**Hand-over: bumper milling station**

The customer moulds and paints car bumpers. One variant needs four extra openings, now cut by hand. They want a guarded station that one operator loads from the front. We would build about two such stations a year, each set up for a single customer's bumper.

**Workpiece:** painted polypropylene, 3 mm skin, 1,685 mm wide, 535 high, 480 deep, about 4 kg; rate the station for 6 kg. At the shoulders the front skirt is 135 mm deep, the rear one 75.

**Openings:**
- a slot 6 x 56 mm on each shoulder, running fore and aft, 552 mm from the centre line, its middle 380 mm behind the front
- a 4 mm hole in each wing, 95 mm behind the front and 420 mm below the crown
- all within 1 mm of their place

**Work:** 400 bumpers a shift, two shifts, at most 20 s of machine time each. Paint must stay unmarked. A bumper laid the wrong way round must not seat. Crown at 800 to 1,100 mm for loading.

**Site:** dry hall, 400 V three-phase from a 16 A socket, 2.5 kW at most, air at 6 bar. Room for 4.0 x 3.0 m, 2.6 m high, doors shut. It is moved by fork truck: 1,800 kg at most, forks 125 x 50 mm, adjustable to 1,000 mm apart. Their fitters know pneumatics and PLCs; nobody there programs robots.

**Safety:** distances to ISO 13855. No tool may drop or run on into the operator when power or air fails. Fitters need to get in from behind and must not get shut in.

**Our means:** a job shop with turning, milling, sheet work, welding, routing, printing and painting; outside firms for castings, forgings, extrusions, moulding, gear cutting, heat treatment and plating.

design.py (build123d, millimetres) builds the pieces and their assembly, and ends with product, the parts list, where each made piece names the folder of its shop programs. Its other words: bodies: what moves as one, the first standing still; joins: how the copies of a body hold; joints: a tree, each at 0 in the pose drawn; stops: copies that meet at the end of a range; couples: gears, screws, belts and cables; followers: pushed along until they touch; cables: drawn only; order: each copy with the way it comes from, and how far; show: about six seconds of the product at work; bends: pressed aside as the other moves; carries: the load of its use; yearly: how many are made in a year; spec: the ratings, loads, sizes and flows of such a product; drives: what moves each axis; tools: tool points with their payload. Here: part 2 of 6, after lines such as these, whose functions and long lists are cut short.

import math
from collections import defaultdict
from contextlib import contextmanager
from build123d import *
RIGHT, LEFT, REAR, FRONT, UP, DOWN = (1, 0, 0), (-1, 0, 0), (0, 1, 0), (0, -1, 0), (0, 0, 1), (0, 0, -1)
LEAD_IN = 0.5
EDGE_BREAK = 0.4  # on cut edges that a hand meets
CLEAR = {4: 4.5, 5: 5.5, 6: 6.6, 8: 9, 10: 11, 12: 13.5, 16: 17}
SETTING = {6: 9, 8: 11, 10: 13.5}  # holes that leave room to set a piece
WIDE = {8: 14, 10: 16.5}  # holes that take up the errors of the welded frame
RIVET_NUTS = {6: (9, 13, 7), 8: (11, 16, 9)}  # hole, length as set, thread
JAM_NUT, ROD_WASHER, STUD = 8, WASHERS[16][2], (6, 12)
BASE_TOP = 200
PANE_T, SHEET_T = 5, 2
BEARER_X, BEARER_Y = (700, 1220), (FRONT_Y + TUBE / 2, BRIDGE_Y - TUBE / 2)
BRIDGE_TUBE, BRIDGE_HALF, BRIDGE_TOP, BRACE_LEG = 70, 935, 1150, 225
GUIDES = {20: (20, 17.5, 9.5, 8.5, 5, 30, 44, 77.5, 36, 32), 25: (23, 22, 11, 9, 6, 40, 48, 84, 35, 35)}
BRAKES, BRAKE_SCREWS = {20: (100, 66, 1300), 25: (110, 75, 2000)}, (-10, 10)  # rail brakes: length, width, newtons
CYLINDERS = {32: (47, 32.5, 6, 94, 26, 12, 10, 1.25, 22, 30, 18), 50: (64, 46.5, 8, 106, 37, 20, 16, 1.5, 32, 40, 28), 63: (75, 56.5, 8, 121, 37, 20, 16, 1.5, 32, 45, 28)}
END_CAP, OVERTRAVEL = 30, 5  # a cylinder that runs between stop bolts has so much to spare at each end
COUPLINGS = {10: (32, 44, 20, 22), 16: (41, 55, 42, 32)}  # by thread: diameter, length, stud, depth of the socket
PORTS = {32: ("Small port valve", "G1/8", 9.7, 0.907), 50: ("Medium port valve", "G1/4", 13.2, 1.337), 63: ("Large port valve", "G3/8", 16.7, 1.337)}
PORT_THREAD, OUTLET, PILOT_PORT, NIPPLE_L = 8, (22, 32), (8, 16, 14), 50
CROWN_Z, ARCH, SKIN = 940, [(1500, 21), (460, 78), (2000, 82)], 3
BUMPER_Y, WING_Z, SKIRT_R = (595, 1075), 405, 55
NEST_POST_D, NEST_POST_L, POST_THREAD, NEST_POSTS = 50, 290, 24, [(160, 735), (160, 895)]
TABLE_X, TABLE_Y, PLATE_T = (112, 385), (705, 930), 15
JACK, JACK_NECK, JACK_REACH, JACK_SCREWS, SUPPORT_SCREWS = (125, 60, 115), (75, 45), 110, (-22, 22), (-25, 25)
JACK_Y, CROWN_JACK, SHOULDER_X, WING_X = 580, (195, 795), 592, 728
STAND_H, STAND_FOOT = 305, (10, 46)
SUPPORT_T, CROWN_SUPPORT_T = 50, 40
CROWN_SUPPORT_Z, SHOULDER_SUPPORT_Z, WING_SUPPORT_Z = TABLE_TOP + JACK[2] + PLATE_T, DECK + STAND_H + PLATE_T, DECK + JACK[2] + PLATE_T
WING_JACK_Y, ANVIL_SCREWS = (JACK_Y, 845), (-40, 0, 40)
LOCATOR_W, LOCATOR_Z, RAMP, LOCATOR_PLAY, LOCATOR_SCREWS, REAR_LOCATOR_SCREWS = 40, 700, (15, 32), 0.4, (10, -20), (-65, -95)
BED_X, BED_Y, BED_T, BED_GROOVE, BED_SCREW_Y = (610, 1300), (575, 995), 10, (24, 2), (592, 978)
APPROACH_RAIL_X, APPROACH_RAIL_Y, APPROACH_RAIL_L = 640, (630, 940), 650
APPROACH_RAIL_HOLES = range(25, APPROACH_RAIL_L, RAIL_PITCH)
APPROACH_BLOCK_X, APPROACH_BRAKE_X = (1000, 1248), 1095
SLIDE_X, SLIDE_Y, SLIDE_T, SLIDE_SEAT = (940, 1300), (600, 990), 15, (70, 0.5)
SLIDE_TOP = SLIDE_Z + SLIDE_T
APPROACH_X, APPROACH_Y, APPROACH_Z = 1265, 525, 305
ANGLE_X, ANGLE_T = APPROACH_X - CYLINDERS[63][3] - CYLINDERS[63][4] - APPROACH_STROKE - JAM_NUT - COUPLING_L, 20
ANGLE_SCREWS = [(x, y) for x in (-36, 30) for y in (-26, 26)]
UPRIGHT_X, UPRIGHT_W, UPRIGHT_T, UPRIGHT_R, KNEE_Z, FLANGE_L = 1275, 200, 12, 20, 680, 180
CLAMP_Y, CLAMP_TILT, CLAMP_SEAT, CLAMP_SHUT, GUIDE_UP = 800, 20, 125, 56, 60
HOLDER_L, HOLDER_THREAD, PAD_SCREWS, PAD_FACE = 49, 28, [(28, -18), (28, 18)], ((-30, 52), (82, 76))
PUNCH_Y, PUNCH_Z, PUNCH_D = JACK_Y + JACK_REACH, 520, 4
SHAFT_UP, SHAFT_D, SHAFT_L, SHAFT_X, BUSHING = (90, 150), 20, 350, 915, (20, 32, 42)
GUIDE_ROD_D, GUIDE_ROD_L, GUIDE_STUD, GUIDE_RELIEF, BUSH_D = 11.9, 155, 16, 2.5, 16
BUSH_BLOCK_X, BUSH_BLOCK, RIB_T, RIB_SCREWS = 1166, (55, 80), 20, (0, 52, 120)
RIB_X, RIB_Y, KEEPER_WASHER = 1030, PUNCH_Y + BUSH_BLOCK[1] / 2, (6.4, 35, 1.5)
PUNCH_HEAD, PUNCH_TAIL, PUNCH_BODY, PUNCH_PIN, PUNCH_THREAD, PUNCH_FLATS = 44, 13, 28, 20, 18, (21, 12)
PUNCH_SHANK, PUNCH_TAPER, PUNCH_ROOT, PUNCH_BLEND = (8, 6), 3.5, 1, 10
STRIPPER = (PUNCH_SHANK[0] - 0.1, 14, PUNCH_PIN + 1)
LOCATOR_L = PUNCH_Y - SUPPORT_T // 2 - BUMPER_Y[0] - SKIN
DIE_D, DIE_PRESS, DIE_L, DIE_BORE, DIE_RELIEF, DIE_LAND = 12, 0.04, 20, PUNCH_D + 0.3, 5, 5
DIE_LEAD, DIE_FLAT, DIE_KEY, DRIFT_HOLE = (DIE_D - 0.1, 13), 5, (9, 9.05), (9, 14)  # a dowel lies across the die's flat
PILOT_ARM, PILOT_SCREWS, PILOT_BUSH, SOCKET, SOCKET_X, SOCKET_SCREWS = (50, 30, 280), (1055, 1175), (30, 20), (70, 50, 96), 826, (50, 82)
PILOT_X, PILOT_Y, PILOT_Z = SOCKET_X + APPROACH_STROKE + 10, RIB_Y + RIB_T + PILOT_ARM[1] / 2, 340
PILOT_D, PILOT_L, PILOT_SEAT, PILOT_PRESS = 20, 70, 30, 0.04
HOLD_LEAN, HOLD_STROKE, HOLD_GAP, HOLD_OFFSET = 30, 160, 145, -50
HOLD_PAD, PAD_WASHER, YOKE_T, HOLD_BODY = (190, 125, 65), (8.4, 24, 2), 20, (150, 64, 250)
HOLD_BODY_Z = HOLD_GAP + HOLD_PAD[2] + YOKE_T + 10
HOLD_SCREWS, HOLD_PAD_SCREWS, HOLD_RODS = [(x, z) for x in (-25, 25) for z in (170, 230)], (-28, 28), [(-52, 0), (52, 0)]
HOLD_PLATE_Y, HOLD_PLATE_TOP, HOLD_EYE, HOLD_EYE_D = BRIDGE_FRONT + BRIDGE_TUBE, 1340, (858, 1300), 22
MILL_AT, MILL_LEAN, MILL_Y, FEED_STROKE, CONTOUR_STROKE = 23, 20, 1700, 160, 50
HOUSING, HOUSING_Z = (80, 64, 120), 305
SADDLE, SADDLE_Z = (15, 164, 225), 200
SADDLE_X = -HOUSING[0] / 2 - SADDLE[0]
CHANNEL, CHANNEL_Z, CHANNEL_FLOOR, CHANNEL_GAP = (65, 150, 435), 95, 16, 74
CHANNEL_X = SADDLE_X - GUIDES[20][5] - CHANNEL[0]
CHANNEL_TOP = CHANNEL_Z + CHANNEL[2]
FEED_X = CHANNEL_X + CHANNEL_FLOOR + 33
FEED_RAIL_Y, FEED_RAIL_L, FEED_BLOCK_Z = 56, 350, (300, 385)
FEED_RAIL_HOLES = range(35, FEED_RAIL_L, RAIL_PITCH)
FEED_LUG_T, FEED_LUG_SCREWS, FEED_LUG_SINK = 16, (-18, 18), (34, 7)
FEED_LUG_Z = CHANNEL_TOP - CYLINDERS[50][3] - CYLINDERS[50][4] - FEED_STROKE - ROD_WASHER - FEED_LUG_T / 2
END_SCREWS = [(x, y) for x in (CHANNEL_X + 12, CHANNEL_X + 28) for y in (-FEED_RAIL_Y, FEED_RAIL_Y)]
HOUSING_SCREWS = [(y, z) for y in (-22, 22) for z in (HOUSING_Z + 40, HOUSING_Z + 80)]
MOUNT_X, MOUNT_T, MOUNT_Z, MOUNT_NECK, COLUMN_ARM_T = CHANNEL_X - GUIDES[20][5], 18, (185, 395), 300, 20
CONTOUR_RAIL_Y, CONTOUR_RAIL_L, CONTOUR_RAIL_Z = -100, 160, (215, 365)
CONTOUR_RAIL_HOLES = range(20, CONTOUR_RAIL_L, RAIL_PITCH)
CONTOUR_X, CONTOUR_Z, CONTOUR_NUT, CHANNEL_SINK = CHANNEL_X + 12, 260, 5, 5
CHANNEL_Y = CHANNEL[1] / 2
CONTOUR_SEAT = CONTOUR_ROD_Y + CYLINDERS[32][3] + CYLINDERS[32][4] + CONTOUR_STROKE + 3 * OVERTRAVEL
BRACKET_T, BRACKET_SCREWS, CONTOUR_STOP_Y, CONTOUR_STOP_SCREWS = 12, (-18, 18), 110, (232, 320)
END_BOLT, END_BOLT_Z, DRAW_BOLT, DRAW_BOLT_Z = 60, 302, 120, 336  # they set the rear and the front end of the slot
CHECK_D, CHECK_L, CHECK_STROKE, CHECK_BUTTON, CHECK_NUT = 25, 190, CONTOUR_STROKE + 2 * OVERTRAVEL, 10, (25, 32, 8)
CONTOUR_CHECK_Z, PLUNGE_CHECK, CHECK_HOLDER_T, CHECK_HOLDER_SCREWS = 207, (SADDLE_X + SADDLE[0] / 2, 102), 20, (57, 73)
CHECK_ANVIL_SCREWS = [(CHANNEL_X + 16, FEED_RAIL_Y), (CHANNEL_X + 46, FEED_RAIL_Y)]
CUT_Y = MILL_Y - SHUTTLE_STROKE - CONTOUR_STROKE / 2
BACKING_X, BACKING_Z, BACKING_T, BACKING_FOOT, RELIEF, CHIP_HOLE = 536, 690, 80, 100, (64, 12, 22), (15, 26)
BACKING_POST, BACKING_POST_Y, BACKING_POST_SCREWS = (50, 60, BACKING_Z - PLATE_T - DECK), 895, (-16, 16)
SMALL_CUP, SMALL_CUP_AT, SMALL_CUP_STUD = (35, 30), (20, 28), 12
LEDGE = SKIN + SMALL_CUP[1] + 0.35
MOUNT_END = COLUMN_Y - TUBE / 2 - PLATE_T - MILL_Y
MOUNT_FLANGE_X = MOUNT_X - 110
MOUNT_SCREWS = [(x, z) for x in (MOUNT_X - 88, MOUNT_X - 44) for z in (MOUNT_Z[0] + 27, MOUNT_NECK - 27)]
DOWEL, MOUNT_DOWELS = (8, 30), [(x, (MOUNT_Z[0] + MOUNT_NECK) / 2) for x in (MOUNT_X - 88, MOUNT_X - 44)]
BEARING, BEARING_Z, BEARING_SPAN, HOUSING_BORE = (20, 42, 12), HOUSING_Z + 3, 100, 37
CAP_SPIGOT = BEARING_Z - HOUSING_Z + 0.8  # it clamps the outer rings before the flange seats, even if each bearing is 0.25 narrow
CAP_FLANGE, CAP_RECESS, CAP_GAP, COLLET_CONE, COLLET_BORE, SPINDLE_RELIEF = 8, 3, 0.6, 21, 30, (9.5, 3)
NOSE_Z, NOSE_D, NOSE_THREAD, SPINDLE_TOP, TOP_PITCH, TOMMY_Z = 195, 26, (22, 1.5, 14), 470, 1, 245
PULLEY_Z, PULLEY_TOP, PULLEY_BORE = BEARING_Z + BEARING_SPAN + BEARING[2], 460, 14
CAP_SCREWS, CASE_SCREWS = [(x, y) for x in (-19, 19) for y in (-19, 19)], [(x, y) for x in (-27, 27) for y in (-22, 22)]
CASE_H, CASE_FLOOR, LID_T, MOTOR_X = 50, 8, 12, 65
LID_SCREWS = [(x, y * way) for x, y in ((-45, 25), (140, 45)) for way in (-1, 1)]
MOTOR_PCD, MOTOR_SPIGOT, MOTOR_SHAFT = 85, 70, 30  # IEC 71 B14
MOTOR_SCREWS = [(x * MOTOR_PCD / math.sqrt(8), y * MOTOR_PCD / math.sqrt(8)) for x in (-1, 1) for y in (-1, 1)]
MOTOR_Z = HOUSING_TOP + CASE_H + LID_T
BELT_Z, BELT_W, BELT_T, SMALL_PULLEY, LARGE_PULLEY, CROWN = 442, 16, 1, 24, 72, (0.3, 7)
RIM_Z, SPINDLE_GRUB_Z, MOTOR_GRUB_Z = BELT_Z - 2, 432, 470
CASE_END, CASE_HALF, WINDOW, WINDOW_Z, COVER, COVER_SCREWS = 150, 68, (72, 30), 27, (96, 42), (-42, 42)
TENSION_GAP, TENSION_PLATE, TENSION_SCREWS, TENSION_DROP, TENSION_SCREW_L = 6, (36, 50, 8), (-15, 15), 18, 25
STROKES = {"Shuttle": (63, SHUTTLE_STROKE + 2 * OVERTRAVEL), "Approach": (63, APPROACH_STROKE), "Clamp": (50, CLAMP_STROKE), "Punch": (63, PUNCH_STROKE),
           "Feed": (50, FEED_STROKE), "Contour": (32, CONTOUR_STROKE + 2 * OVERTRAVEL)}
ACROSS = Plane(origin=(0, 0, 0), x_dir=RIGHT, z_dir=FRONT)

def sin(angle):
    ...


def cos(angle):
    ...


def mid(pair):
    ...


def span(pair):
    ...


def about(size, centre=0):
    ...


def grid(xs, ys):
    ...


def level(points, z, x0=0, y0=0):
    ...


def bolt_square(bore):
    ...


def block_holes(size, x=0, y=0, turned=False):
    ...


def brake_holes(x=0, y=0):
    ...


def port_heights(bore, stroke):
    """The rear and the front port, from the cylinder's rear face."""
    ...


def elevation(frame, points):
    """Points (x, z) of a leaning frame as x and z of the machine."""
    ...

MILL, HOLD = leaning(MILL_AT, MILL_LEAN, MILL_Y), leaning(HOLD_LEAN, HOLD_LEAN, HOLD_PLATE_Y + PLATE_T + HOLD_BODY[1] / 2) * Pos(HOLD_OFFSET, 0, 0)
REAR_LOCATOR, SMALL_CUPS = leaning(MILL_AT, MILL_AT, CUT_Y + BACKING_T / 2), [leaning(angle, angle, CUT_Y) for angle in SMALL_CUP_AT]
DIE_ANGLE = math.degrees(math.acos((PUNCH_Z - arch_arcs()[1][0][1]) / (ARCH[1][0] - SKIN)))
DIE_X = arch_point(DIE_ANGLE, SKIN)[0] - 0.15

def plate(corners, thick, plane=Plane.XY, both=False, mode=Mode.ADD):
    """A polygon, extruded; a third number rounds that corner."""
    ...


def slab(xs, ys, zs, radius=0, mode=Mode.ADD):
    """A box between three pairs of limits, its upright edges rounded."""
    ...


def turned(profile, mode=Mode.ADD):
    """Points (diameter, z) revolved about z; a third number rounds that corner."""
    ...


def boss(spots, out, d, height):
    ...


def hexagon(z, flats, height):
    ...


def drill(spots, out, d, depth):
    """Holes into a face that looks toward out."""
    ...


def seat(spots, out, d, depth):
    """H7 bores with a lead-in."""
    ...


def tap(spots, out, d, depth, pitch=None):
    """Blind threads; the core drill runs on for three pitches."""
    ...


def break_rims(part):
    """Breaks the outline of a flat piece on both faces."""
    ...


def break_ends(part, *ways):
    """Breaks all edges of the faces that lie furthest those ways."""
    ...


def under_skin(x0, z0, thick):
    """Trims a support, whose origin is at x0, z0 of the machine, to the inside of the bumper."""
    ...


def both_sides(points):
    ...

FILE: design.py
def jack_neck(top):
    """The outline from the right shoulder over the neck to the left one."""
    half = [(JACK[0] / 2, top - JACK_NECK[1], 2), (JACK_NECK[0] / 2, top - JACK_NECK[1], 11), (JACK_NECK[0] / 2, top)]
    return half + [(-x, *rest) for x, *rest in reversed(half)]


def make_jack():
    with BuildPart() as p:
        plate([(-JACK[0] / 2, 0), (JACK[0] / 2, 0), *jack_neck(JACK[2])], JACK[1])
        tap([(x, 0, JACK[1] / 2) for x in JACK_SCREWS], FRONT, 8, 18)
        tap([(x, JACK[2], JACK[1] / 2) for x in JACK_SCREWS], REAR, 8, 18)
    return p.part


def make_shoulder_stand():
    shelf = STAND_H - JACK[2]
    with BuildPart() as p:
        plate([(-6, 0), (JACK[0] / 2, 0), *jack_neck(STAND_H), (-JACK[0] / 2, shelf, 2), (-6, shelf, 12)], JACK[1])
        break_rims(p.part)
        tap([(x, 0, JACK[1] / 2) for x in STAND_FOOT], FRONT, 10, POST_THREAD)
        tap([(x, STAND_H, JACK[1] / 2) for x in JACK_SCREWS], REAR, 8, 18)
    return p.part


def make_jack_plate():
    with BuildPart() as p:
        slab(about(JACK[0]), (-JACK[1] / 2, JACK_REACH + 30), (0, PLATE_T), 3)
        drill(level(grid(JACK_SCREWS, [0]) + grid(SUPPORT_SCREWS, [JACK_REACH]), PLATE_T), UP, CLEAR[8], PLATE_T)
    return p.part


def make_wing_plate():
    """It bridges two jacks, and is set to the pilot pin."""
    with BuildPart() as p:
        slab(about(JACK[0]), (WING_JACK_Y[0] - JACK[1] / 2, WING_JACK_Y[1] + JACK[1] / 2), (0, PLATE_T), 3)
        break_rims(p.part)
        drill(level(grid(JACK_SCREWS, WING_JACK_Y), PLATE_T), UP, SETTING[8], PLATE_T)
        drill(level(grid(SUPPORT_SCREWS, [PUNCH_Y]) + grid(ANVIL_SCREWS, [CLAMP_Y]) + [(SOCKET_X - WING_X - x, PILOT_Y) for x in SOCKET_SCREWS], PLATE_T), UP, CLEAR[8], PLATE_T)
    return p.part


def make_pilot_socket():
    """Its origin is in the mouth of its bore; x is up."""
    high, wide, long = SOCKET
    top = WING_SUPPORT_Z - PLATE_T - PILOT_Z
    with BuildPart() as p:
        slab((top - high, top), about(wide), (-long, 0), 3)
        seat([(0, 0, 0)], UP, *PILOT_BUSH)
        drill([(0, 0, 0)], UP, 26, long)
        tap([(top, 0, -z) for z in SOCKET_SCREWS], RIGHT, 8, 18)
    return p.part


def make_clamp_anvil():
    """It backs the bumper where the clamp presses."""
    with BuildPart() as p:
        slab((-55, 130), (0, 300), (0, SUPPORT_T))
        under_skin(WING_X, WING_SUPPORT_Z, SUPPORT_T)
        tap(level(grid(ANVIL_SCREWS, [0]), SUPPORT_T / 2), FRONT, 8, 24)
    return p.part


def make_crown_support():
    half = [(CROWN_JACK[0] - 60, 100, 60), (CROWN_JACK[0] - 60, 0), (CROWN_JACK[0] + 60, 0), (CROWN_JACK[0] + 60, 90, 40), (310, 160, 10), (310, 260)]
    with BuildPart() as p:
        plate(half + [(-x, *rest) for x, *rest in reversed(half)], CROWN_SUPPORT_T)
        under_skin(0, CROWN_SUPPORT_Z, CROWN_SUPPORT_T)
        tap(level(both_sides([(CROWN_JACK[0] + x, 0) for x in SUPPORT_SCREWS]), CROWN_SUPPORT_T / 2), FRONT, 8, 24)
    return p.part


def make_shoulder_support():
    with BuildPart() as p:
        slab((-55, 55), (0, 300), (0, SUPPORT_T))
        under_skin(SHOULDER_X, SHOULDER_SUPPORT_Z, SUPPORT_T)
        drill(level(grid([0], LOCATOR_SCREWS), SUPPORT_T, 0, LOCATOR_Z - SHOULDER_SUPPORT_Z), UP, CLEAR[8], SUPPORT_T)
        tap(level(grid(SUPPORT_SCREWS, [0]), SUPPORT_T / 2), FRONT, 8, 24)
    return p.part


def make_edge_locator():
    """The bumper's front skirt slides down its ramp and lies against its nose."""
    deep, high = RAMP
    with BuildPart() as p:
        plate([(0, -40), (LOCATOR_L, -40, 2), (LOCATOR_L, 0, 10), (LOCATOR_L - deep, high, 2), (0, high)], LOCATOR_W, ACROSS, both=True)
        tap([(0, 0, z) for z in LOCATOR_SCREWS], LEFT, 8, 22)
    return p.part


def make_rear_locator():
    """It does the same for the rear skirt; z = 0 is the painted face. The deeper skirt of a bumper that is laid the wrong way round lands on its toe."""
    (deep, high), nose = RAMP, BUMPER_Y[1] - SKIN - LOCATOR_PLAY - CUT_Y - BACKING_T / 2
    with BuildPart() as p:
        plate([(0, -110), (nose + 18, -110, 2), (nose + 18, -90, 2), (nose, -90, 6.5), (nose, -SKIRT_R, 10), (nose - deep, high - SKIRT_R, 2), (0, -45)], LOCATOR_W, ACROSS, both=True)
        tap([(0, 0, z) for z in REAR_LOCATOR_SCREWS], LEFT, 8, 22)
    return p.part


def make_backing_post():
    wide, deep, high = BACKING_POST
    with BuildPart() as p:
        slab(about(wide), about(deep), (0, high))
        tap(level(grid([0], BACKING_POST_SCREWS), 0), DOWN, 10, POST_THREAD)
        tap(level(grid([0], BACKING_POST_SCREWS), high), UP, 10, POST_THREAD)
    return p.part


def make_backing_plate():
    with BuildPart() as p:
        slab(about(BACKING_FOOT - 20), (BACKING_POST_Y - BACKING_POST[1] / 2, CUT_Y + BACKING_T / 2), (0, PLATE_T), 3)
        drill(level(grid([0], BACKING_POST_SCREWS), PLATE_T, 0, BACKING_POST_Y), UP, CLEAR[10], PLATE_T)
        drill(level(grid(SUPPORT_SCREWS, [CUT_Y]), PLATE_T), UP, CLEAR[8], PLATE_T)
    return p.part


def make_backing_block():
    """A land between two ledges for the small cups. The cutter runs in a relief in the land, and the chips leave by a cross hole."""
    def on(frame, *points):
        return [(x - BACKING_X, z - BACKING_Z) for x, z in elevation(frame, points)]

    half, (inner, outer) = SMALL_CUP[0] / 2 + 4, SMALL_CUPS
    right, right_root, right_top = on(outer, (half, -LEDGE), (-half, -LEDGE), (-half, 0))
    left, left_root, left_top = on(inner, (-half, -LEDGE), (half, -LEDGE), (half, 0))
    cut = Plane((*on(MILL, (0, 0))[0], BACKING_T / 2), x_dir=UP, z_dir=(sin(MILL_LEAN), cos(MILL_LEAN), 0))
    with BuildPart() as p:
        plate([(-BACKING_FOOT / 2, 0), (BACKING_FOOT / 2, 0), (*right, 3), (*right_root, 11), right_top, left_top, (*left_root, 11), (*left, 3)], BACKING_T)
        under_skin(BACKING_X, BACKING_Z, BACKING_T)
        with BuildSketch(cut):
            SlotOverall(*RELIEF[:2])
        extrude(amount=-RELIEF[2], mode=Mode.SUBTRACT)
        drill(level(on(MILL, (0, -CHIP_HOLE[1])), BACKING_T), UP, CHIP_HOLE[0], BACKING_T)
        drill(level(on(REAR_LOCATOR, *grid([0], REAR_LOCATOR_SCREWS)), BACKING_T), UP, CLEAR[8], BACKING_T)
        for frame, angle in zip(SMALL_CUPS, SMALL_CUP_AT):
            tap(level(on(frame, (0, -LEDGE)), BACKING_T / 2), (sin(angle), cos(angle), 0), 8, SMALL_CUP_STUD + 3)
        tap(level(grid(SUPPORT_SCREWS, [0]), BACKING_T / 2), FRONT, 8, 24)
    return p.part


def make_wing_support():
    floor = (DIE_X - DIE_L - WING_X, PUNCH_Z - WING_SUPPORT_Z, SUPPORT_T / 2)
    with BuildPart() as p:
        slab((-55, 130), (0, 240), (0, SUPPORT_T))
        under_skin(WING_X, WING_SUPPORT_Z, SUPPORT_T)
        tap(level(grid(SUPPORT_SCREWS, [0]), SUPPORT_T / 2), FRONT, 8, 24)
        drill([floor], LEFT, DIE_D, 2 * DIE_L)
        drill([floor], RIGHT, DRIFT_HOLE[0], 22)  # the slugs pass on and fall out of the cross hole
        drill([(-55, *floor[1:])], LEFT, DRIFT_HOLE[1], floor[0] + 55 - 25)  # a drift from behind drives a worn die out
        drill([(floor[0] - 25, floor[1], SUPPORT_T)], UP, 24, SUPPORT_T)
        drill([(floor[0] + DIE_KEY[0], floor[1] - DIE_KEY[1], SUPPORT_T)], UP, DOWEL[0], SUPPORT_T)
    return p.part


def make_die_button():
    """Its lead slips into the seat until the flat has found the dowel; a soft dolly cut to its slope presses it home."""
    (lead, lead_l), tight = DIE_LEAD, DIE_D + DIE_PRESS
    with BuildPart() as p:
        turned([(DIE_RELIEF, 0), (lead - 1, 0), (lead, LEAD_IN), (lead, lead_l), (tight, lead_l + 1), (tight, DIE_L + 2), (DIE_BORE, DIE_L + 2), (DIE_BORE, DIE_L - DIE_LAND), (DIE_RELIEF, DIE_L - DIE_LAND)])
        slab((-DIE_D, -DIE_FLAT), about(DIE_D), (0, lead_l), mode=Mode.SUBTRACT)
        split(bisect_by=Plane((0, 0, DIE_L), z_dir=(cos(DIE_ANGLE), 0, sin(DIE_ANGLE))), keep=Keep.BOTTOM)
    return p.part


# Side units

def make_side_bed():
    """Each rail lies against the outer edge of a milled groove."""
    (wide, deep), edge = BED_GROOVE, (span(APPROACH_RAIL_Y) + GUIDES[20][0]) / 2
    with BuildPart() as p:
        slab(BED_X, about(span(BED_Y)), (0, BED_T + deep), 5)
        for way in (-1, 1):
            slab(BED_X, about(wide, way * (edge - wide / 2)), (BED_T, BED_T + deep), mode=Mode.SUBTRACT)
        levels = p.edges().group_by(Axis.Z)
        chamfer(levels[0] + levels[-1], EDGE_BREAK)
        drill(level(grid(BEARER_X, about(span(BED_SCREW_Y))), BED_T + deep), UP, WIDE[8], BED_T + deep)
        drill(level(grid(APPROACH_RAIL_HOLES, about(span(APPROACH_RAIL_Y))), BED_T, APPROACH_RAIL_X), UP, 5, BED_T)
        drill(level(BED_TOOLING, BED_T + deep), UP, CLEAR[6], BED_T + deep)  # they hold it down on the mill
    return p.part


def make_approach_bracket():
    with BuildPart() as p:
        plate([(-57, BASE_TOP - APPROACH_Z), (45, BASE_TOP - APPROACH_Z), (45, 60, 10), (-57, 60, 10)], PLATE_T)
        drill(level(bolt_square(63), PLATE_T), UP, CLEAR[8], PLATE_T)
    return p.part


SLIDE_BLOCK_HOLES = [hole for x, y in grid(APPROACH_BLOCK_X, APPROACH_RAIL_Y) for hole in block_holes(20, x, y)] + brake_holes(APPROACH_BRAKE_X, APPROACH_RAIL_Y[0])
BED_TOOLING, SLIDE_TOOLING = grid(BEARER_X, about(200)), grid(APPROACH_BLOCK_X, about(180, mid(APPROACH_RAIL_Y)))
JACK_SCREW_SPOT, JACK_SCREW_L, BLOCK_FOOT, BLOCK_TOP = (BUSH_BLOCK_X + BUSH_BLOCK[0] / 2, PUNCH_Y - 10), 240, 45, SHAFT_UP[1] + 35


def make_side_slide():
    """Once the upright and the rib are welded on, it is pressed flat and the blocks' seats are milled; they stay bare."""
    (x0, x1), (y0, y1), tongue, (tip, root) = SLIDE_X, SLIDE_Y, APPROACH_Y - 40, about(96, ANGLE_X)
    with BuildPart() as p:
        plate([(tip, tongue, 5), (root, tongue, 5), (root, y0, 10), (x1, y0, 5), (x1, y1, 5), (x0, y1, 5), (x0, y0, 10), (tip, APPROACH_Y + 40, 10)], SLIDE_T)
        break_rims(p.part)
        for y in APPROACH_RAIL_Y:
            slab((tip, x1), about(SLIDE_SEAT[0], y), (0, SLIDE_SEAT[1]), mode=Mode.SUBTRACT)
        drill(level(SLIDE_BLOCK_HOLES, SLIDE_T), UP, CLEAR[5], SLIDE_T)
        drill(level(ANGLE_SCREWS, SLIDE_T, ANGLE_X, APPROACH_Y), UP, 6, SLIDE_T)
        drill(level([JACK_SCREW_SPOT], SLIDE_T), UP, 16, SLIDE_T)
        drill(level(SLIDE_TOOLING, SLIDE_T), UP, CLEAR[6], SLIDE_T)  # they hold it down on the mill
    return p.part


def make_left_side_slide():
    with BuildPart() as p:
        mirror(make_side_slide(), Plane.XZ)
    return p.part


def make_rod_angle():
    with BuildPart() as p:
        plate([(-46, 0), (46, 0), (46, 12), (0, 12, 10.5), (0, 95, 2), (-ANGLE_T, 95, 2), (-ANGLE_T, 12, 10.5), (-46, 12)], 72, ACROSS, both=True)
        drill([(0, 0, APPROACH_Z - SLIDE_TOP)], RIGHT, CLEAR[16], ANGLE_T)
        drill(level(ANGLE_SCREWS, 12), UP, CLEAR[6], 12)
    return p.part


def make_side_upright():
    """Its origin lies under the inner face; the top is bent square to the clamp's stroke."""
    knee, lean = KNEE_Z - SLIDE_TOP, Vector(-sin(CLAMP_TILT), cos(CLAMP_TILT))
    out, top = Vector(cos(CLAMP_TILT), sin(CLAMP_TILT)) * UPRIGHT_T, Vector(0, knee) + lean * FLANGE_L
    back_knee = knee + UPRIGHT_T * sin(CLAMP_TILT / 2) / cos(CLAMP_TILT / 2)
    with BuildPart() as p:
        plate([(0, 0), (UPRIGHT_T, 0), (UPRIGHT_T, back_knee, UPRIGHT_R + UPRIGHT_T), (top.X + out.X, top.Y + out.Y), (top.X, top.Y), (0, knee, UPRIGHT_R)], UPRIGHT_W, ACROSS, both=True)
        break_ends(p.part, FRONT, REAR, UP)
        drill([(lean.X * (CLAMP_SEAT + up), y, knee + lean.Y * (CLAMP_SEAT + up)) for up, y in bolt_square(50)], (-out.X, 0, -out.Y), CLEAR[8], UPRIGHT_T)
    return p.part


def make_side_rib():
    with BuildPart() as p:
        plate([(RIB_X, SLIDE_TOP), (UPRIGHT_X, SLIDE_TOP), (UPRIGHT_X, KNEE_Z - 10), (1110, KNEE_Z - 10, 10), (RIB_X, 480, 20)], RIB_T)
        drill(level(grid([JACK_SCREW_SPOT[0]], RIB_SCREWS), RIB_T, 0, PUNCH_Z), UP, SETTING[10], RIB_T)  # the jack screw sets the punch to the die
        drill(level(grid(PILOT_SCREWS, [PILOT_Z]), RIB_T), UP, 10, RIB_T)
    return p.part


def make_pilot_arm():
    """Its screws are tightened while the pin is in the bush, which sets its height; x is up."""
    high, wide, long = PILOT_ARM
    with BuildPart() as p:
        slab(about(high), about(wide), (-long, 0))
        seat([(0, 0, 0)], UP, PILOT_D, PILOT_SEAT)
        drill([(high / 2, 0, -PILOT_SEAT / 2)], RIGHT, 6, high / 2)
        drill([(0, wide / 2, PILOT_X - x) for x in PILOT_SCREWS], REAR, SETTING[10], wide)
    return p.part


def make_bush_block():
    """Its origin is on the punch's axis, which is its z; x is up."""
    thick, width = BUSH_BLOCK
    with BuildPart() as p:
        slab((-BLOCK_FOOT, BLOCK_TOP), about(width), (0, thick), 3)
        seat(level(grid(SHAFT_UP, [0]), 0), DOWN, *BUSHING[1:])  # for ball bushings LM20UU
        drill(level(grid(SHAFT_UP, [0]), thick), UP, 26, thick)
        drill(level(bolt_square(63), thick), UP, CLEAR[8], thick)
        tap([(mid(SHAFT_UP), 0, 0)], DOWN, 6, 14)
        drill([(BLOCK_TOP, 0, BUSHING[2] / 2)], RIGHT, 8, BLOCK_TOP - SHAFT_UP[1])  # oil hole
        for way in (REAR, FRONT):
            tap([(x, way[1] * width / 2, thick / 2) for x in RIB_SCREWS], way, 10, 21)
    return p.part


def make_punch_holder():
    """Its origin is on the punch's axis, against the washer on the rod's shoulder."""
    top = SHAFT_UP[1] + 30
    with BuildPart() as p:
        plate([(-25, 0), (top, 0), (top, PUNCH_HEAD, 2), (55, PUNCH_HEAD, 2), (55, PUNCH_TAIL, 11), (-25, PUNCH_TAIL, 2)], 50, ACROSS, both=True)
        drill([(0, 0, PUNCH_TAIL)], UP, CLEAR[16], PUNCH_TAIL)
        seat(level(grid(SHAFT_UP, [0]), PUNCH_HEAD), UP, SHAFT_D, PUNCH_HEAD)
        drill([(x, 25, PUNCH_HEAD / 2) for x in SHAFT_UP], REAR, 8, 50)
    return p.part


def make_punch():
    """A short point, blended into a stout shank: the sloping skin pushes it sideways."""
    shank, neck, tip = PUNCH_SHANK[0], PUNCH_BODY + PUNCH_SHANK[1], PUNCH_BODY + PUNCH_PIN
    with BuildPart() as p:
        turned([(0, 0), (23, 0), (24, 0.5), (24, PUNCH_BODY - 5), (STRIPPER[1], PUNCH_BODY), (shank, PUNCH_BODY, PUNCH_ROOT), (shank, neck), (PUNCH_D, neck + PUNCH_TAPER, PUNCH_BLEND), (PUNCH_D, tip), (0, tip)])
        tap([(0, 0, 0)], DOWN, 16, PUNCH_THREAD, 1.5)
        for way in (-1, 1):
            slab(about(4, way * (PUNCH_FLATS[0] / 2 + 2)), about(24), (PUNCH_FLATS[1], PUNCH_BODY), mode=Mode.SUBTRACT)  # spanner flats
    return p.part


def make_clamp_head():
    with BuildPart() as p:
        slab((-42, 190), about(80), (0, PLATE_T), 5)
        drill([(0, 0, PLATE_T)], UP, CYLINDERS[50][9] + 1, PLATE_T)
        drill(level(bolt_square(50), PLATE_T), UP, CLEAR[8], PLATE_T)
        seat([(GUIDE_UP, 0, PLATE_T)], UP, BUSH_D, PLATE_T)
    return p.part


def make_guide_bush():
    with BuildPart() as p:
        turned([(12, 0), (BUSH_D - 1, 0), (BUSH_D + 0.05, 1), (BUSH_D + 0.05, PLATE_T), (22, PLATE_T), (22, PLATE_T + 4), (12, PLATE_T + 4)])
    return p.part


def make_guide_rod():
    with BuildPart() as p:
        turned([(0, -GUIDE_ROD_L), (10, -GUIDE_ROD_L), (GUIDE_ROD_D, 1 - GUIDE_ROD_L), (GUIDE_ROD_D, 0), (6, 0), (6, GUIDE_RELIEF), (8, GUIDE_RELIEF), (8, GUIDE_STUD - 1), (6, GUIDE_STUD), (0, GUIDE_STUD)])
        drill([(GUIDE_ROD_D, 0, 6 - GUIDE_ROD_L)], RIGHT, 4.5, 2 * GUIDE_ROD_D)  # for a tommy bar
    return p.part


def make_pad_holder():
    with BuildPart() as p:
        slab((-25, 85), about(60), (0, HOLDER_L), 4)
        tap([(0, 0, 0)], DOWN, 16, HOLDER_THREAD, 1.5)
        tap([(GUIDE_UP, 0, 0)], DOWN, 8, GUIDE_STUD + 3)
        drill(level(PAD_SCREWS, HOLDER_L), UP, CLEAR[8], HOLDER_L)
    return p.part


def make_clamp_pad():
    with BuildPart() as p:
        plate([(PAD_FACE[0][0], 0), (140, 0), (140, 55, 4), (*PAD_FACE[1], 10), (*PAD_FACE[0], 4)], 80, ACROSS, both=True)
        tap(level(PAD_SCREWS, 0), DOWN, 8, 26)
    return p.part


# Hold-downs

def make_hold_plate():
    slant = 115
    with BuildPart() as p:
        plate([(660, BRIDGE_TOP - 55, 5), (885, BRIDGE_TOP - 55, 5), (885, HOLD_PLATE_TOP), (660 + slant, HOLD_PLATE_TOP), (660, HOLD_PLATE_TOP - slant * cos(HOLD_LEAN) / sin(HOLD_LEAN), 10)], PLATE_T)
        drill(level(elevation(HOLD * Pos(0, 0, HOLD_BODY_Z), HOLD_SCREWS), PLATE_T), UP, CLEAR[8], PLATE_T)
        drill(level([HOLD_EYE], PLATE_T), UP, HOLD_EYE_D, PLATE_T)
    return p.part


def make_hold_cap():
    with BuildPart() as p:
        slab((-60, 60), (-70, 0), (0, PLATE_T), 5)
        drill([(35, -42, PLATE_T)], UP, 24, PLATE_T)
    return p.part


def make_hold_foot():
    with BuildPart() as p:
        plate([(-60, 0), (0, 0), (0, 55), (-45, 55, 5), (-60, 40, 5)], 20)
    return p.part


def make_hold_pad():
    length, width, thick = HOLD_PAD
    with BuildPart() as p:
        slab(about(length), (2 - HOLD_BODY[1] / 2, 2 - HOLD_BODY[1] / 2 + width), (0, thick), 10)
        drill(level(grid(HOLD_PAD_SCREWS, [0]), thick), UP, CLEAR[8], thick)
        drill(level(grid(HOLD_PAD_SCREWS, [0]), 0), DOWN, PAD_WASHER[1] + 1, 18)
    return p.part


# Milling units

BRACKET_HOLES = [(CONTOUR_Z + z, CONTOUR_SEAT + BRACKET_T / 2) for z in BRACKET_SCREWS] + grid(CONTOUR_STOP_SCREWS, [CONTOUR_STOP_Y + BRACKET_T / 2])


def make_mount_plate():
    """Its x runs up the spindle. The rails' side is faced once the flange is welded on, and stays bare."""
    low, high = MOUNT_Z
    with BuildPart() as p:
        plate([(low, CONTOUR_RAIL_Y - 10, 5), (high, CONTOUR_RAIL_Y - 10, 5), (high, 80, 20), (MOUNT_NECK, 175, 20), (MOUNT_NECK, MOUNT_END), (low, MOUNT_END)], MOUNT_T)
        break_rims(p.part)
        drill(level(grid(CONTOUR_RAIL_Z, CONTOUR_RAIL_HOLES), MOUNT_T, 0, CONTOUR_RAIL_Y), UP, 5, MOUNT_T)
        drill(level(BRACKET_HOLES, MOUNT_T), UP, CLEAR[6], MOUNT_T)
    return p.part


def make_mount_flange():
    with BuildPart() as p:
        slab((MOUNT_FLANGE_X, MOUNT_X), (MOUNT_Z[0], MOUNT_NECK), (0, PLATE_T), 3)
        drill(level(MOUNT_SCREWS, PLATE_T), UP, WIDE[10], PLATE_T)
        drill(level(MOUNT_DOWELS, PLATE_T), UP, DOWEL[0], PLATE_T)
    return p.part


def make_contour_bracket():
    foot = MOUNT_X - CONTOUR_X
    with BuildPart() as p:
        plate([(foot, -30), (30, -30, 8), (30, 30, 8), (foot, 30)], BRACKET_T)
        drill(level(bolt_square(32), BRACKET_T), UP, CLEAR[6], BRACKET_T)
        tap([(foot, y, BRACKET_T / 2) for y in BRACKET_SCREWS], LEFT, 6, 14)
    return p.part

def make_contour_stop():
    """It takes both stop bolts and the hydraulic check; the rod's coupling passes through its notch."""
    edge, top, (low, high) = CONTOUR_X + 20, DRAW_BOLT_Z + 14, about(COUPLINGS[10][0] + 6, CONTOUR_Z)
    with BuildPart() as p:
        plate([(MOUNT_X, MOUNT_Z[0]), (edge, MOUNT_Z[0], 8), (edge, low, 3), (CONTOUR_X - 19, low, 14), (CONTOUR_X - 19, high, 14), (edge, high, 3), (edge, top, 8), (MOUNT_X, top)], BRACKET_T)
        for z, d in ((CONTOUR_CHECK_Z, CHECK_D + 0.5), (END_BOLT_Z, 10), (DRAW_BOLT_Z, CLEAR[10])):
            drill([(CONTOUR_X, z, BRACKET_T)], UP, d, BRACKET_T)
        tap([(MOUNT_X, z, BRACKET_T / 2) for z in CONTOUR_STOP_SCREWS], LEFT, 6, 14)
    return p.part


def make_check_holder():
    (x, y), (back, face) = PLUNGE_CHECK, about(SADDLE[0], PLUNGE_CHECK[0])
    with BuildPart() as p:
        plate([(back, 50, 3), (face, 50, 3), (x + 19, y - 15, 10), (x + 19, y + 20, 12), (x - 19, y + 20, 12), (x - 19, y - 15, 10)], CHECK_HOLDER_T)
        drill([(x, y, CHECK_HOLDER_T)], UP, CHECK_D + 0.5, CHECK_HOLDER_T)
        drill(level(grid([x], CHECK_HOLDER_SCREWS), CHECK_HOLDER_T), UP, CLEAR[6], CHECK_HOLDER_T)
    return p.part


def make_check_anvil():
    """It reaches round the saddle to meet the plunge check."""
    x, y = PLUNGE_CHECK
    with BuildPart() as p:
        plate([(CHANNEL_X, 40, 5), (CHANNEL_X + 60, 40, 5), (x - 13, y - 16, 5), (x + 16, y - 16, 5), (x + 16, y + 16, 5), (CHANNEL_X + 50, y + 16, 10), (CHANNEL_X, 72, 5)], PLATE_T)
        drill(level(CHECK_ANVIL_SCREWS, PLATE_T), UP, CLEAR[8], PLATE_T)
    return p.part


CONTOUR_BLOCK_HOLES = [hole for z in CONTOUR_RAIL_Z for hole in block_holes(20, z, 0, turned=True)]
FEED_BLOCK_HOLES = [hole for z, y in grid(FEED_BLOCK_Z, about(2 * FEED_RAIL_Y)) for hole in block_holes(20, z, y)]


def make_feed_channel():
    """Its x runs up the spindle, its back lies on z = 0, and -y is its rear side."""
    high, width, _ = CHANNEL
    with BuildPart() as p:
        slab((CHANNEL_Z, CHANNEL_TOP), about(width), (0, high))
        slab((CHANNEL_Z, CHANNEL_TOP), about(CHANNEL_GAP), (CHANNEL_FLOOR, high), mode=Mode.SUBTRACT)
        drill(level(CONTOUR_BLOCK_HOLES, CHANNEL_FLOOR), UP, CLEAR[5], CHANNEL_FLOOR)
        drill(level(CONTOUR_BLOCK_HOLES, CHANNEL_FLOOR), UP, 10, CHANNEL_SINK)
        tap(level(grid(FEED_RAIL_HOLES, about(2 * FEED_RAIL_Y)), high, CHANNEL_Z), UP, 5, 14)
        tap([(CHANNEL_TOP, y, x - CHANNEL_X) for x, y in END_SCREWS], RIGHT, 8, 18)
        tap([(CHANNEL_Z, -y, x - CHANNEL_X) for x, y in CHECK_ANVIL_SCREWS], LEFT, 8, 18)
        tap([(CONTOUR_Z, -CHANNEL_Y, CONTOUR_X - CHANNEL_X)], FRONT, 10, 20, 1.25)
        tap([(DRAW_BOLT_Z, -CHANNEL_Y, CONTOUR_X - CHANNEL_X)], FRONT, 10, 30)
        drill([(CHANNEL_TOP - z, -CHANNEL_Y, FEED_X - CHANNEL_X) for z in port_heights(*STROKES["Feed"])], FRONT, 21, CHANNEL_Y)  # for the nipples in the cylinder's ports
    return p.part


def make_left_feed_channel():
    with BuildPart() as p:
        mirror(make_feed_channel(), Plane.XZ)
    return p.part


def make_feed_end():
    with BuildPart() as p:
        slab((CHANNEL_X, FEED_X + 36), about(CHANNEL[1]), (0, LID_T), 4)
        drill(level(END_SCREWS, LID_T) + level(bolt_square(50), LID_T, FEED_X), UP, CLEAR[8], LID_T)
    return p.part


def make_feed_saddle():
    """Its x runs up the spindle."""
    thick, width, length = SADDLE
    with BuildPart() as p:
        slab((SADDLE_Z, SADDLE_Z + length), about(width), (0, thick), 4)
        drill(level(FEED_BLOCK_HOLES, thick), UP, CLEAR[5], thick)
        drill(level([(z, y) for y, z in HOUSING_SCREWS] + grid([FEED_LUG_Z], FEED_LUG_SCREWS), thick), UP, CLEAR[8], thick)
        tap([(SADDLE_Z + length, way * y, thick / 2) for way, y in grid((-1, 1), CHECK_HOLDER_SCREWS)], RIGHT, 6, 12)
    return p.part


def make_feed_lug():
    with BuildPart() as p:
        plate([(-24, -30, 10), (SADDLE_X - FEED_X, -30), (SADDLE_X - FEED_X, 30), (-24, 30, 10)], FEED_LUG_T)
        drill([(0, 0, FEED_LUG_T)], UP, CLEAR[16], FEED_LUG_T)
        drill([(0, 0, 0)], DOWN, *FEED_LUG_SINK)  # the rod stands 4 mm out of its self-locking nut
        tap([(SADDLE_X - FEED_X, y, FEED_LUG_T / 2) for y in FEED_LUG_SCREWS], RIGHT, 8, 18)
    return p.part


def make_spindle_housing():
    long, wide, high = HOUSING
    with BuildPart() as p:
        slab(about(long), about(wide), (0, high))
        seat([(0, 0, 0)], DOWN, BEARING[1], PULLEY_Z - HOUSING_Z)  # for two angular contact bearings 7004, back to back
        drill([(0, 0, high)], UP, HOUSING_BORE, high)
        tap(level(CAP_SCREWS, 0), DOWN, 4, 10)
        tap(level(CASE_SCREWS, high), UP, 5, 12)
        tap([(-long / 2, y, z - HOUSING_Z) for y, z in HOUSING_SCREWS], LEFT, 8, 17)
    return p.part


def make_spindle():
    thread, _, thread_l = NOSE_THREAD
    bore = BEARING[0]
    with BuildPart() as p:
        turned([(16, NOSE_Z), (thread - 2, NOSE_Z), (thread, NOSE_Z + 1), (thread, NOSE_Z + thread_l), (thread - 2.4, NOSE_Z + thread_l), (thread - 2.4, NOSE_Z + thread_l + 3),
                (NOSE_D, NOSE_Z + thread_l + 3), (NOSE_D, BEARING_Z), (bore + 0.01, BEARING_Z), (bore + 0.01, PULLEY_Z - 1.5), (bore - 1, PULLEY_Z - 1), (PULLEY_BORE - 0.02, PULLEY_Z - 1),
                (PULLEY_BORE - 0.02, PULLEY_TOP - 3 - LEAD_IN), (PULLEY_BORE - 1, PULLEY_TOP - 3), (SPINDLE_RELIEF[0], PULLEY_TOP - 3), (SPINDLE_RELIEF[0], PULLEY_TOP - 3 + SPINDLE_RELIEF[1]),
                (12, PULLEY_TOP - 3 + SPINDLE_RELIEF[1]), (12, SPINDLE_TOP - 1), (10, SPINDLE_TOP), (0, SPINDLE_TOP),
                (0, NOSE_Z + COLLET_BORE), (10, NOSE_Z + COLLET_BORE), (10, NOSE_Z + COLLET_CONE)])  # collet seat ER16, 8 degrees a side
        drill([(NOSE_D, 0, TOMMY_Z)], RIGHT, 6.5, 2 * NOSE_D)  # a tommy bar holds it while the collet nut is turned
    return p.part


def make_inner_spacer():
    bore = BEARING[0] + 0.03  # the ground shaft centres it
    with BuildPart() as p:
        turned([(bore, 0), (25, 0), (25, BEARING_SPAN - BEARING[2]), (bore, BEARING_SPAN - BEARING[2])])
    return p.part


def make_outer_spacer():
    with BuildPart() as p:
        turned([(HOUSING_BORE, 0), (BEARING[1] - 0.2, 0), (BEARING[1] - 0.2, BEARING_SPAN - BEARING[2]), (HOUSING_BORE, BEARING_SPAN - BEARING[2])])
    return p.part


def make_nose_cap():
    spigot, under = BEARING[1] - 0.05, -CAP_SPIGOT - CAP_FLANGE
    with BuildPart() as p:
        turned([(HOUSING_BORE, 0), (spigot - 2 * LEAD_IN, 0), (spigot, -LEAD_IN), (spigot, -CAP_SPIGOT), (63, -CAP_SPIGOT), (63, under), (40, under), (40, -40), (34, -43),
                (NOSE_D + CAP_GAP, -43), (NOSE_D + CAP_GAP, -CAP_RECESS), (HOUSING_BORE, -CAP_RECESS)])  # a gap seal round the nose
        drill(level(CAP_SCREWS, -CAP_SPIGOT), UP, CLEAR[4], CAP_FLANGE)
    return p.part


def crowned(d):
    """A pulley's rim, from below; the crown keeps the belt in the middle."""
    rise, run = CROWN
    return [(d - 2 * rise, RIM_Z), (d, RIM_Z + run), (d, PULLEY_TOP - run), (d - 2 * rise, PULLEY_TOP)]


def make_spindle_pulley():
    with BuildPart() as p:
        turned([(PULLEY_BORE, PULLEY_Z), (26, PULLEY_Z), (26, RIM_Z), *crowned(SMALL_PULLEY), (PULLEY_BORE, PULLEY_TOP)])
        for way in (LEFT, RIGHT):
            drill([(13 * way[0], 0, SPINDLE_GRUB_Z)], way, 4, 10)
    return p.part


def make_motor_pulley():
    with BuildPart() as p:
        turned([(PULLEY_BORE, RIM_Z), *crowned(LARGE_PULLEY), (34, PULLEY_TOP), (34, MOTOR_Z - 4), (PULLEY_BORE, MOTOR_Z - 4)])
        for way in (LEFT, RIGHT):
            drill([(17 * way[0], 0, MOTOR_GRUB_Z)], way, 6, 14)
    return p.part


def case_outline(end):
    return [(-54, -40, 10), (10, -CASE_HALF, 30), (end, -CASE_HALF, 12), (end, CASE_HALF, 12), (10, CASE_HALF, 30), (-54, 40, 10)]


def make_belt_case():
    """The belt is fitted and its tension is measured through a window in each side."""
    with BuildPart() as p:
        plate(case_outline(CASE_END), CASE_H)
        plate([(-36, -31, 8), (14, -54, 20), (122, -54, 12), (122, 54, 12), (14, 54, 20), (-36, 31, 8)], CASE_H, Plane.XY.offset(CASE_FLOOR), mode=Mode.SUBTRACT)
        drill([(0, 0, CASE_FLOOR)], UP, 32, CASE_FLOOR)
        drill(level(CASE_SCREWS, CASE_FLOOR), UP, CLEAR[5], CASE_FLOOR)
        tap(level(LID_SCREWS, CASE_H), UP, 6, 16)
        with BuildSketch(ACROSS), Locations((MOTOR_X, WINDOW_Z)):
            RectangleRounded(*WINDOW, 8)
        extrude(amount=CASE_HALF, both=True, mode=Mode.SUBTRACT)
        for way in (FRONT, REAR):
            tap([(MOTOR_X + x, way[1] * CASE_HALF, WINDOW_Z) for x in COVER_SCREWS], way, 4, 10)
    return p.part


def make_belt_cover():
    with BuildPart() as p:
        slab(about(COVER[0]), about(COVER[1]), (0, SHEET_T), 5)
        drill(level(grid(COVER_SCREWS, [0]), SHEET_T), UP, CLEAR[4], SHEET_T)
    return p.part


def make_case_lid():
    with BuildPart() as p:
        plate(case_outline(CASE_END + TENSION_GAP), LID_T)
        drill([(MOTOR_X, 0, LID_T)], UP, MOTOR_SPIGOT + 0.5, LID_T)
        drill(level(MOTOR_SCREWS, LID_T, MOTOR_X), UP, CLEAR[6], LID_T)
        drill(level(LID_SCREWS, LID_T), UP, 11, LID_T)  # the lid slides outward with the motor to stretch the belt
        tap([(CASE_END + TENSION_GAP, y, LID_T / 2) for y in TENSION_SCREWS], RIGHT, 5, 14)
    return p.part


def make_tension_plate():
    """It hangs from the lid's end, and its screw bears on the case; x is down."""
    high, wide, thick = TENSION_PLATE
    with BuildPart() as p:
        slab((-LID_T / 2, high - LID_T / 2), about(wide), (0, thick), 3)
        drill(level(grid([0], TENSION_SCREWS), thick), UP, CLEAR[5], thick)
        drill([(TENSION_DROP, 0, thick)], UP, 6, thick)
    return p.part


# Bought parts

SCREW_HEADS = {4: 7, 5: 8.5, 6: 10, 8: 13, 10: 16}
BUTTON_HEADS = {4: (7.6, 2.2), 5: (9.5, 2.75), 6: (10.5, 3.3)}
NUT_FLATS = {6: 10, 10: 16, 12: 18, 16: 24, 20: 30, 22: 27}


def socket(top, d):
    with BuildSketch(Plane.XY.offset(top)) as key:
        RegularPolygon(0.36 * d, 6, major_radius=False)
    extrude(key.sketch, amount=-0.4 * d, mode=Mode.SUBTRACT)


def make_cap_screw(d, length):
    with BuildPart() as p:
        turned([(0, -length), (d, -length), (d, 0), (SCREW_HEADS[d], 0), (SCREW_HEADS[d], d), (0, d)])
        socket(d, d)
    return p.part


def make_button_screw(d, length):
    head, high = BUTTON_HEADS[d]
    with BuildPart() as p:
        turned([(0, -length), (d, -length), (d, 0), (head, 0), (head, 0.4), (0.5 * head, high), (0, high)])
        socket(high, 0.8 * d)
    return p.part


def make_flange_screw(d, length):
    head, high = BUTTON_HEADS[d]
    with BuildPart() as p:
        turned([(0, -length), (d, -length), (d, 0), (1.3 * head, 0), (1.3 * head, 1.2), (head, 1.2), (0.5 * head, high), (0, high)])
        socket(high, 0.8 * d)
    return p.part


def make_sunk_screw(d, length):
    with BuildPart() as p:
        turned([(0, -length), (d, -length), (d, -0.62 * d), (2.24 * d, 0), (0, 0)])
        socket(0, d)
    return p.part


def make_set_screw(d, length):
    with BuildPart() as p:
        boss([(0, 0, 0)], DOWN, d, length)
        socket(0, 0.7 * d)
    return p.part


def make_hex_bolt(d, length):
    with BuildPart() as p:
        boss([(0, 0, 0)], DOWN, d, length)
        hexagon(0, NUT_FLATS[d], 0.625 * d)
    return p.part


def make_earth_stud():
    with BuildPart() as p:
        boss([(0, 0, 0)], UP, *STUD)
    return p.part


def make_nut(d, high):
    with BuildPart() as p:
        hexagon(0, NUT_FLATS[d], high)
        drill([(0, 0, 0)], DOWN, d, high)
    return p.part


def make_rivet_nut(d):  # its flush rim and the fold behind the wall are left out
    outside, length, thread_l = RIVET_NUTS[d]
    with BuildPart() as p:
        turned([(outside - 1.6, 0), (outside, 0), (outside, -length), (d, -length), (d, thread_l - length), (outside - 1.6, thread_l - length)])
    return p.part


def make_pilot_pin():
    d = PILOT_D - 0.01  # h6
    with BuildPart() as p:
        turned([(0, 0), (d - 1, 0), (d, 1), (d, PILOT_L - 10), (d - 5, PILOT_L), (0, PILOT_L)])
    return p.part


def make_pilot_bush():
    bore, outside, length = PILOT_D + 0.03, PILOT_BUSH[0] + PILOT_PRESS, PILOT_BUSH[1]
    with BuildPart() as p:
        turned([(bore + 3, 0), (outside, 0), (outside, 1 - length), (outside - 1, -length), (bore, -length), (bore, -2)])
    return p.part


def make_ring(bore, outside, width):
    with BuildPart() as p:
        turned([(bore, 0), (outside, 0), (outside, width), (bore, width)])
    return p.part


def make_stripper():
    bore, outside, length = STRIPPER
    with BuildPart() as p:
        turned([(bore + 2.4 * PUNCH_ROOT, 0), (outside, 0), (outside, length), (bore, length), (bore, 1.2 * PUNCH_ROOT)])
    return p.part


def make_dowel():
    d, length = DOWEL
    with BuildPart() as p:
        turned([(0, 0), (d - 1.6, 0), (d + 0.01, 0.8), (d + 0.01, length - 0.8), (d - 1.6, length), (0, length)])  # m6
    return p.part


def make_earth_lug():
    with BuildPart() as p:
        slab((-6, 12), about(12), (0, 1), 5)
        boss([(10, 0, 3.5)], RIGHT, 7, 12)
        drill([(0, 0, 1)], UP, 6.4, 1)
    return p.part


def make_guide_shaft():
    with BuildPart() as p:
        turned([(0, 0), (SHAFT_D - 2, 0), (SHAFT_D - 0.01, 1), (SHAFT_D - 0.01, SHAFT_L - 1), (SHAFT_D - 2, SHAFT_L), (0, SHAFT_L)])
    return p.part


def rail_section(size, play=0):
    width, high = GUIDES[size][:2]
    half = [(width / 2 + play, 0), (width / 2 + play, 0.3 * high + play), (width / 2 - 3 + play, 0.45 * high + play), (width / 2 - 3 + play, 0.62 * high - play), (width / 2 + play, 0.77 * high - play), (width / 2 + play, high + play)]
    return half + [(-y, z) for y, z in reversed(half)]


def make_guide(size, length, holes):
    _, high, sink, deep, screw = GUIDES[size][:5]
    with BuildPart() as p:
        plate(rail_section(size), length, Plane.YZ)
        drill(level(grid(holes, [0]), high), UP, sink, deep)
        drill(level(grid(holes, [0]), high), UP, CLEAR[screw], high)
    return p.part


def block_threads(size):
    return [(level(block_holes(size), GUIDES[size][5]), UP, GUIDES[size][4], 6 if size == 20 else 8)]


def make_guide_block(size):
    high, width, length = GUIDES[size][5:8]
    with BuildPart() as p:
        slab(about(length - 26), about(width), (5, high))
        slab(about(length), about(width - 2), (5, high - 1))  # end seals
        plate(rail_section(size, 0.02), length, Plane.YZ, both=True, mode=Mode.SUBTRACT)
        for holes in block_threads(size):
            drill(*holes)
    return p.part


def brake_threads(size):
    return [(level(brake_holes(), GUIDES[size][5]), UP, GUIDES[size][4], 8)]


def make_rail_brake(size):
    """Springs close its jaws on the rail, and air opens them; it is drawn open."""
    (length, width, _), high = BRAKES[size], GUIDES[size][5]
    with BuildPart() as p:
        slab(about(length / 2), about(width), (5, high))
        slab(about(length), about(width - 2), (5, high - 2), 4)  # spring housings
        plate(rail_section(size, 0.2), length, Plane.YZ, both=True, mode=Mode.SUBTRACT)
        for holes in brake_threads(size):
            drill(*holes)
    return p.part


def barrel_threads(bore, stroke):
    bolt, length = CYLINDERS[bore][2], CYLINDERS[bore][3] + stroke
    mouths = [(CYLINDERS[bore][0] / 2, 0, z) for z in port_heights(bore, stroke)]
    return [(level(bolt_square(bore), 0), DOWN, bolt, 16), (level(bolt_square(bore), length), UP, bolt, 16), *port_threads(bore, mouths, RIGHT)]


def port_threads(bore, spots, out):
    return [(spots, out, PORTS[bore][2], PORT_THREAD + 2, PORTS[bore][3])]


def make_barrel(bore, stroke):
    """ISO 15552, along z from its rear face; the ports look toward +x."""
    side, _, _, length, _, rod, _, _, _, spigot, spigot_l = CYLINDERS[bore]
    length += stroke
    with BuildPart() as p:
        slab(about(side - 2), about(side - 2), (0, length), 8)
        for way in (-1, 1):
            slab(about(0.35 * side), about(4, way * (side / 2 - 1)), (END_CAP, length - END_CAP), mode=Mode.SUBTRACT)  # reed switch slots
        for z in (0, length - END_CAP):
            slab(about(side), about(side), (z, z + END_CAP), 5)
        boss([(0, 0, length)], UP, spigot, spigot_l)
        drill([(0, 0, length - END_CAP)], UP, bore, length - 2 * END_CAP)
        drill([(0, 0, length + spigot_l)], UP, rod + 0.1, spigot_l + END_CAP)
        for holes in barrel_threads(bore, stroke):
            drill(*holes[:4])
    return p.part


def make_ram(bore, stroke):
    """Piston and rod, drawn in."""
    _, _, _, length, stand_out, rod, thread, _, thread_l, _, _ = CYLINDERS[bore]
    piston, shoulder = length - END_CAP, length + stroke + stand_out
    with BuildPart() as p:
        turned([(0, END_CAP), (bore - 0.1, END_CAP), (bore - 0.1, piston), (rod, piston), (rod, shoulder), (thread, shoulder), (thread, shoulder + thread_l), (0, shoulder + thread_l)])
    return p.part


def make_coupling(d):  # its ball joint is left out
    body, length, stud, deep = COUPLINGS[d]
    with BuildPart() as p:
        hexagon(0, NUT_FLATS[d], 14)
        turned([(0, 14), (body, 14), (body, length - 8), (d + 10, length - 8), (d + 10, length), (d, length), (d, length + stud), (0, length + stud)])
        drill([(0, 0, 0)], DOWN, d, deep)
    return p.part


def make_port_valve(bore):
    """Its banjo is swivelled toward +x. The pilot inlet lies toward +y, the tapping for the other valve's pilot toward -y."""
    d, (reach, mouth), (size, aside, high) = PORTS[bore][2], OUTLET, PILOT_PORT
    body = round(d + 7)
    with BuildPart() as p:
        turned([(0, -PORT_THREAD), (d, -PORT_THREAD), (d, 0), (body, 0), (body, 26), (9, 26), (9, 46), (0, 46)])
        hexagon(26, body - 4, 8)
        boss([(0, 0, high)], RIGHT, 12, reach)
        boss([(reach, 0, 6)], UP, 14, mouth - 6)
        slab(about(size), (0, aside + size / 2), about(size, high))
        slab(about(size, reach), (-aside - size / 2, 0), about(size, high))
    return p.part


def make_port_nipple():
    d = PORTS[50][2]
    with BuildPart() as p:
        boss([(0, 0, 0)], DOWN, d, PORT_THREAD)
        hexagon(0, 17, NIPPLE_L)
        drill([(0, 0, NIPPLE_L)], UP, d, PORT_THREAD + 2)
    return p.part


def make_check_body():
    """Its origin is in its nose."""
    with BuildPart() as p:
        boss([(0, 0, 0)], DOWN, CHECK_D, CHECK_L)
        boss([(0, 0, -CHECK_L)], DOWN, 20, 14)  # speed knob
        drill([(0, 0, 0)], UP, 8.1, 20)
        drill([(0, 0, -20)], UP, 16.1, CHECK_STROKE + 10)
    return p.part


def make_check_plunger():
    """Run out by the spring in the body."""
    with BuildPart() as p:
        turned([(0, -30), (16, -30), (16, -20), (8, -20), (8, CHECK_STROKE), (16, CHECK_STROKE), (16, CHECK_STROKE + CHECK_BUTTON), (0, CHECK_STROKE + CHECK_BUTTON)])
    return p.part


HOLD_PORTS = [(-HOLD_BODY[0] / 2, 0, z) for z in (HOLD_BODY[2] - 25, 30)]
HOLD_THREADS = [([(x, way[1] * HOLD_BODY[1] / 2, z) for x, z in HOLD_SCREWS], way, 8, 14) for way in (FRONT, REAR)] + port_threads(50, HOLD_PORTS, LEFT)
YOKE_THREADS = [(level(grid(HOLD_PAD_SCREWS, [0]), -10 - YOKE_T), DOWN, 8, 18)]


def make_hold_cylinder():
    width, thick, length = HOLD_BODY
    with BuildPart() as p:
        slab(about(width), about(thick), (0, length), 5)
        for x, y in grid((-48, 0, 48), about(thick)):
            slab(about(6, x), about(6, y), (0, length), mode=Mode.SUBTRACT)
        drill([(0, 0, 30)], DOWN, 50, HOLD_STROKE + 30)
        drill([(0, 0, 0)], DOWN, 20.1, 30)
        drill(level(HOLD_RODS, 0), DOWN, 20.1, length)
        for holes in HOLD_THREADS:
            drill(*holes[:4])
    return p.part


def make_hold_yoke():
    with BuildPart() as p:
        slab(about(HOLD_BODY[0] - 4), about(HOLD_BODY[1] - 4), (-10 - YOKE_T, -10), 5)
        boss(level(HOLD_RODS, -10), UP, 20, HOLD_BODY[2] + 5)
        boss([(0, 0, -10)], UP, 20, HOLD_STROKE + 40)
        boss([(0, 0, HOLD_STROKE + 30)], UP, 49.9, 30)
        for holes in YOKE_THREADS:
            drill(*holes)
    return p.part


MOTOR_THREADS = [(level(MOTOR_SCREWS, 0), DOWN, 6, 14)]
MOTOR_SEAMS = (150, 162, 300, 318, 425)
MOTOR_BRAKE = (17.1, 85, 40)  # it sits between the rear shield and the fan
FAN_Z = MOTOR_SEAMS[3] + MOTOR_BRAKE[2] + 4
MOTOR_TERMINALS, MOTOR_FACES = (90, 62, (205, 290)), (cos(50), -sin(50), 0)  # reach, width, lower and upper end; the way that they face


def make_motor_foot():
    with BuildPart() as p:
        for z, size, radius in ((0, 130, 14), (90, 130, 14), (MOTOR_SEAMS[0], 114, 45)):
            with BuildSketch(Plane.XY.offset(z)):
                RectangleRounded(size, size, radius)
        loft(ruled=True)
        boss([(0, 0, 0)], DOWN, MOTOR_SPIGOT, 3)
        drill([(0, 0, -3)], DOWN, 17.1, MOTOR_SEAMS[0] + 3)
        for holes in MOTOR_THREADS:
            drill(*holes)
    return p.part
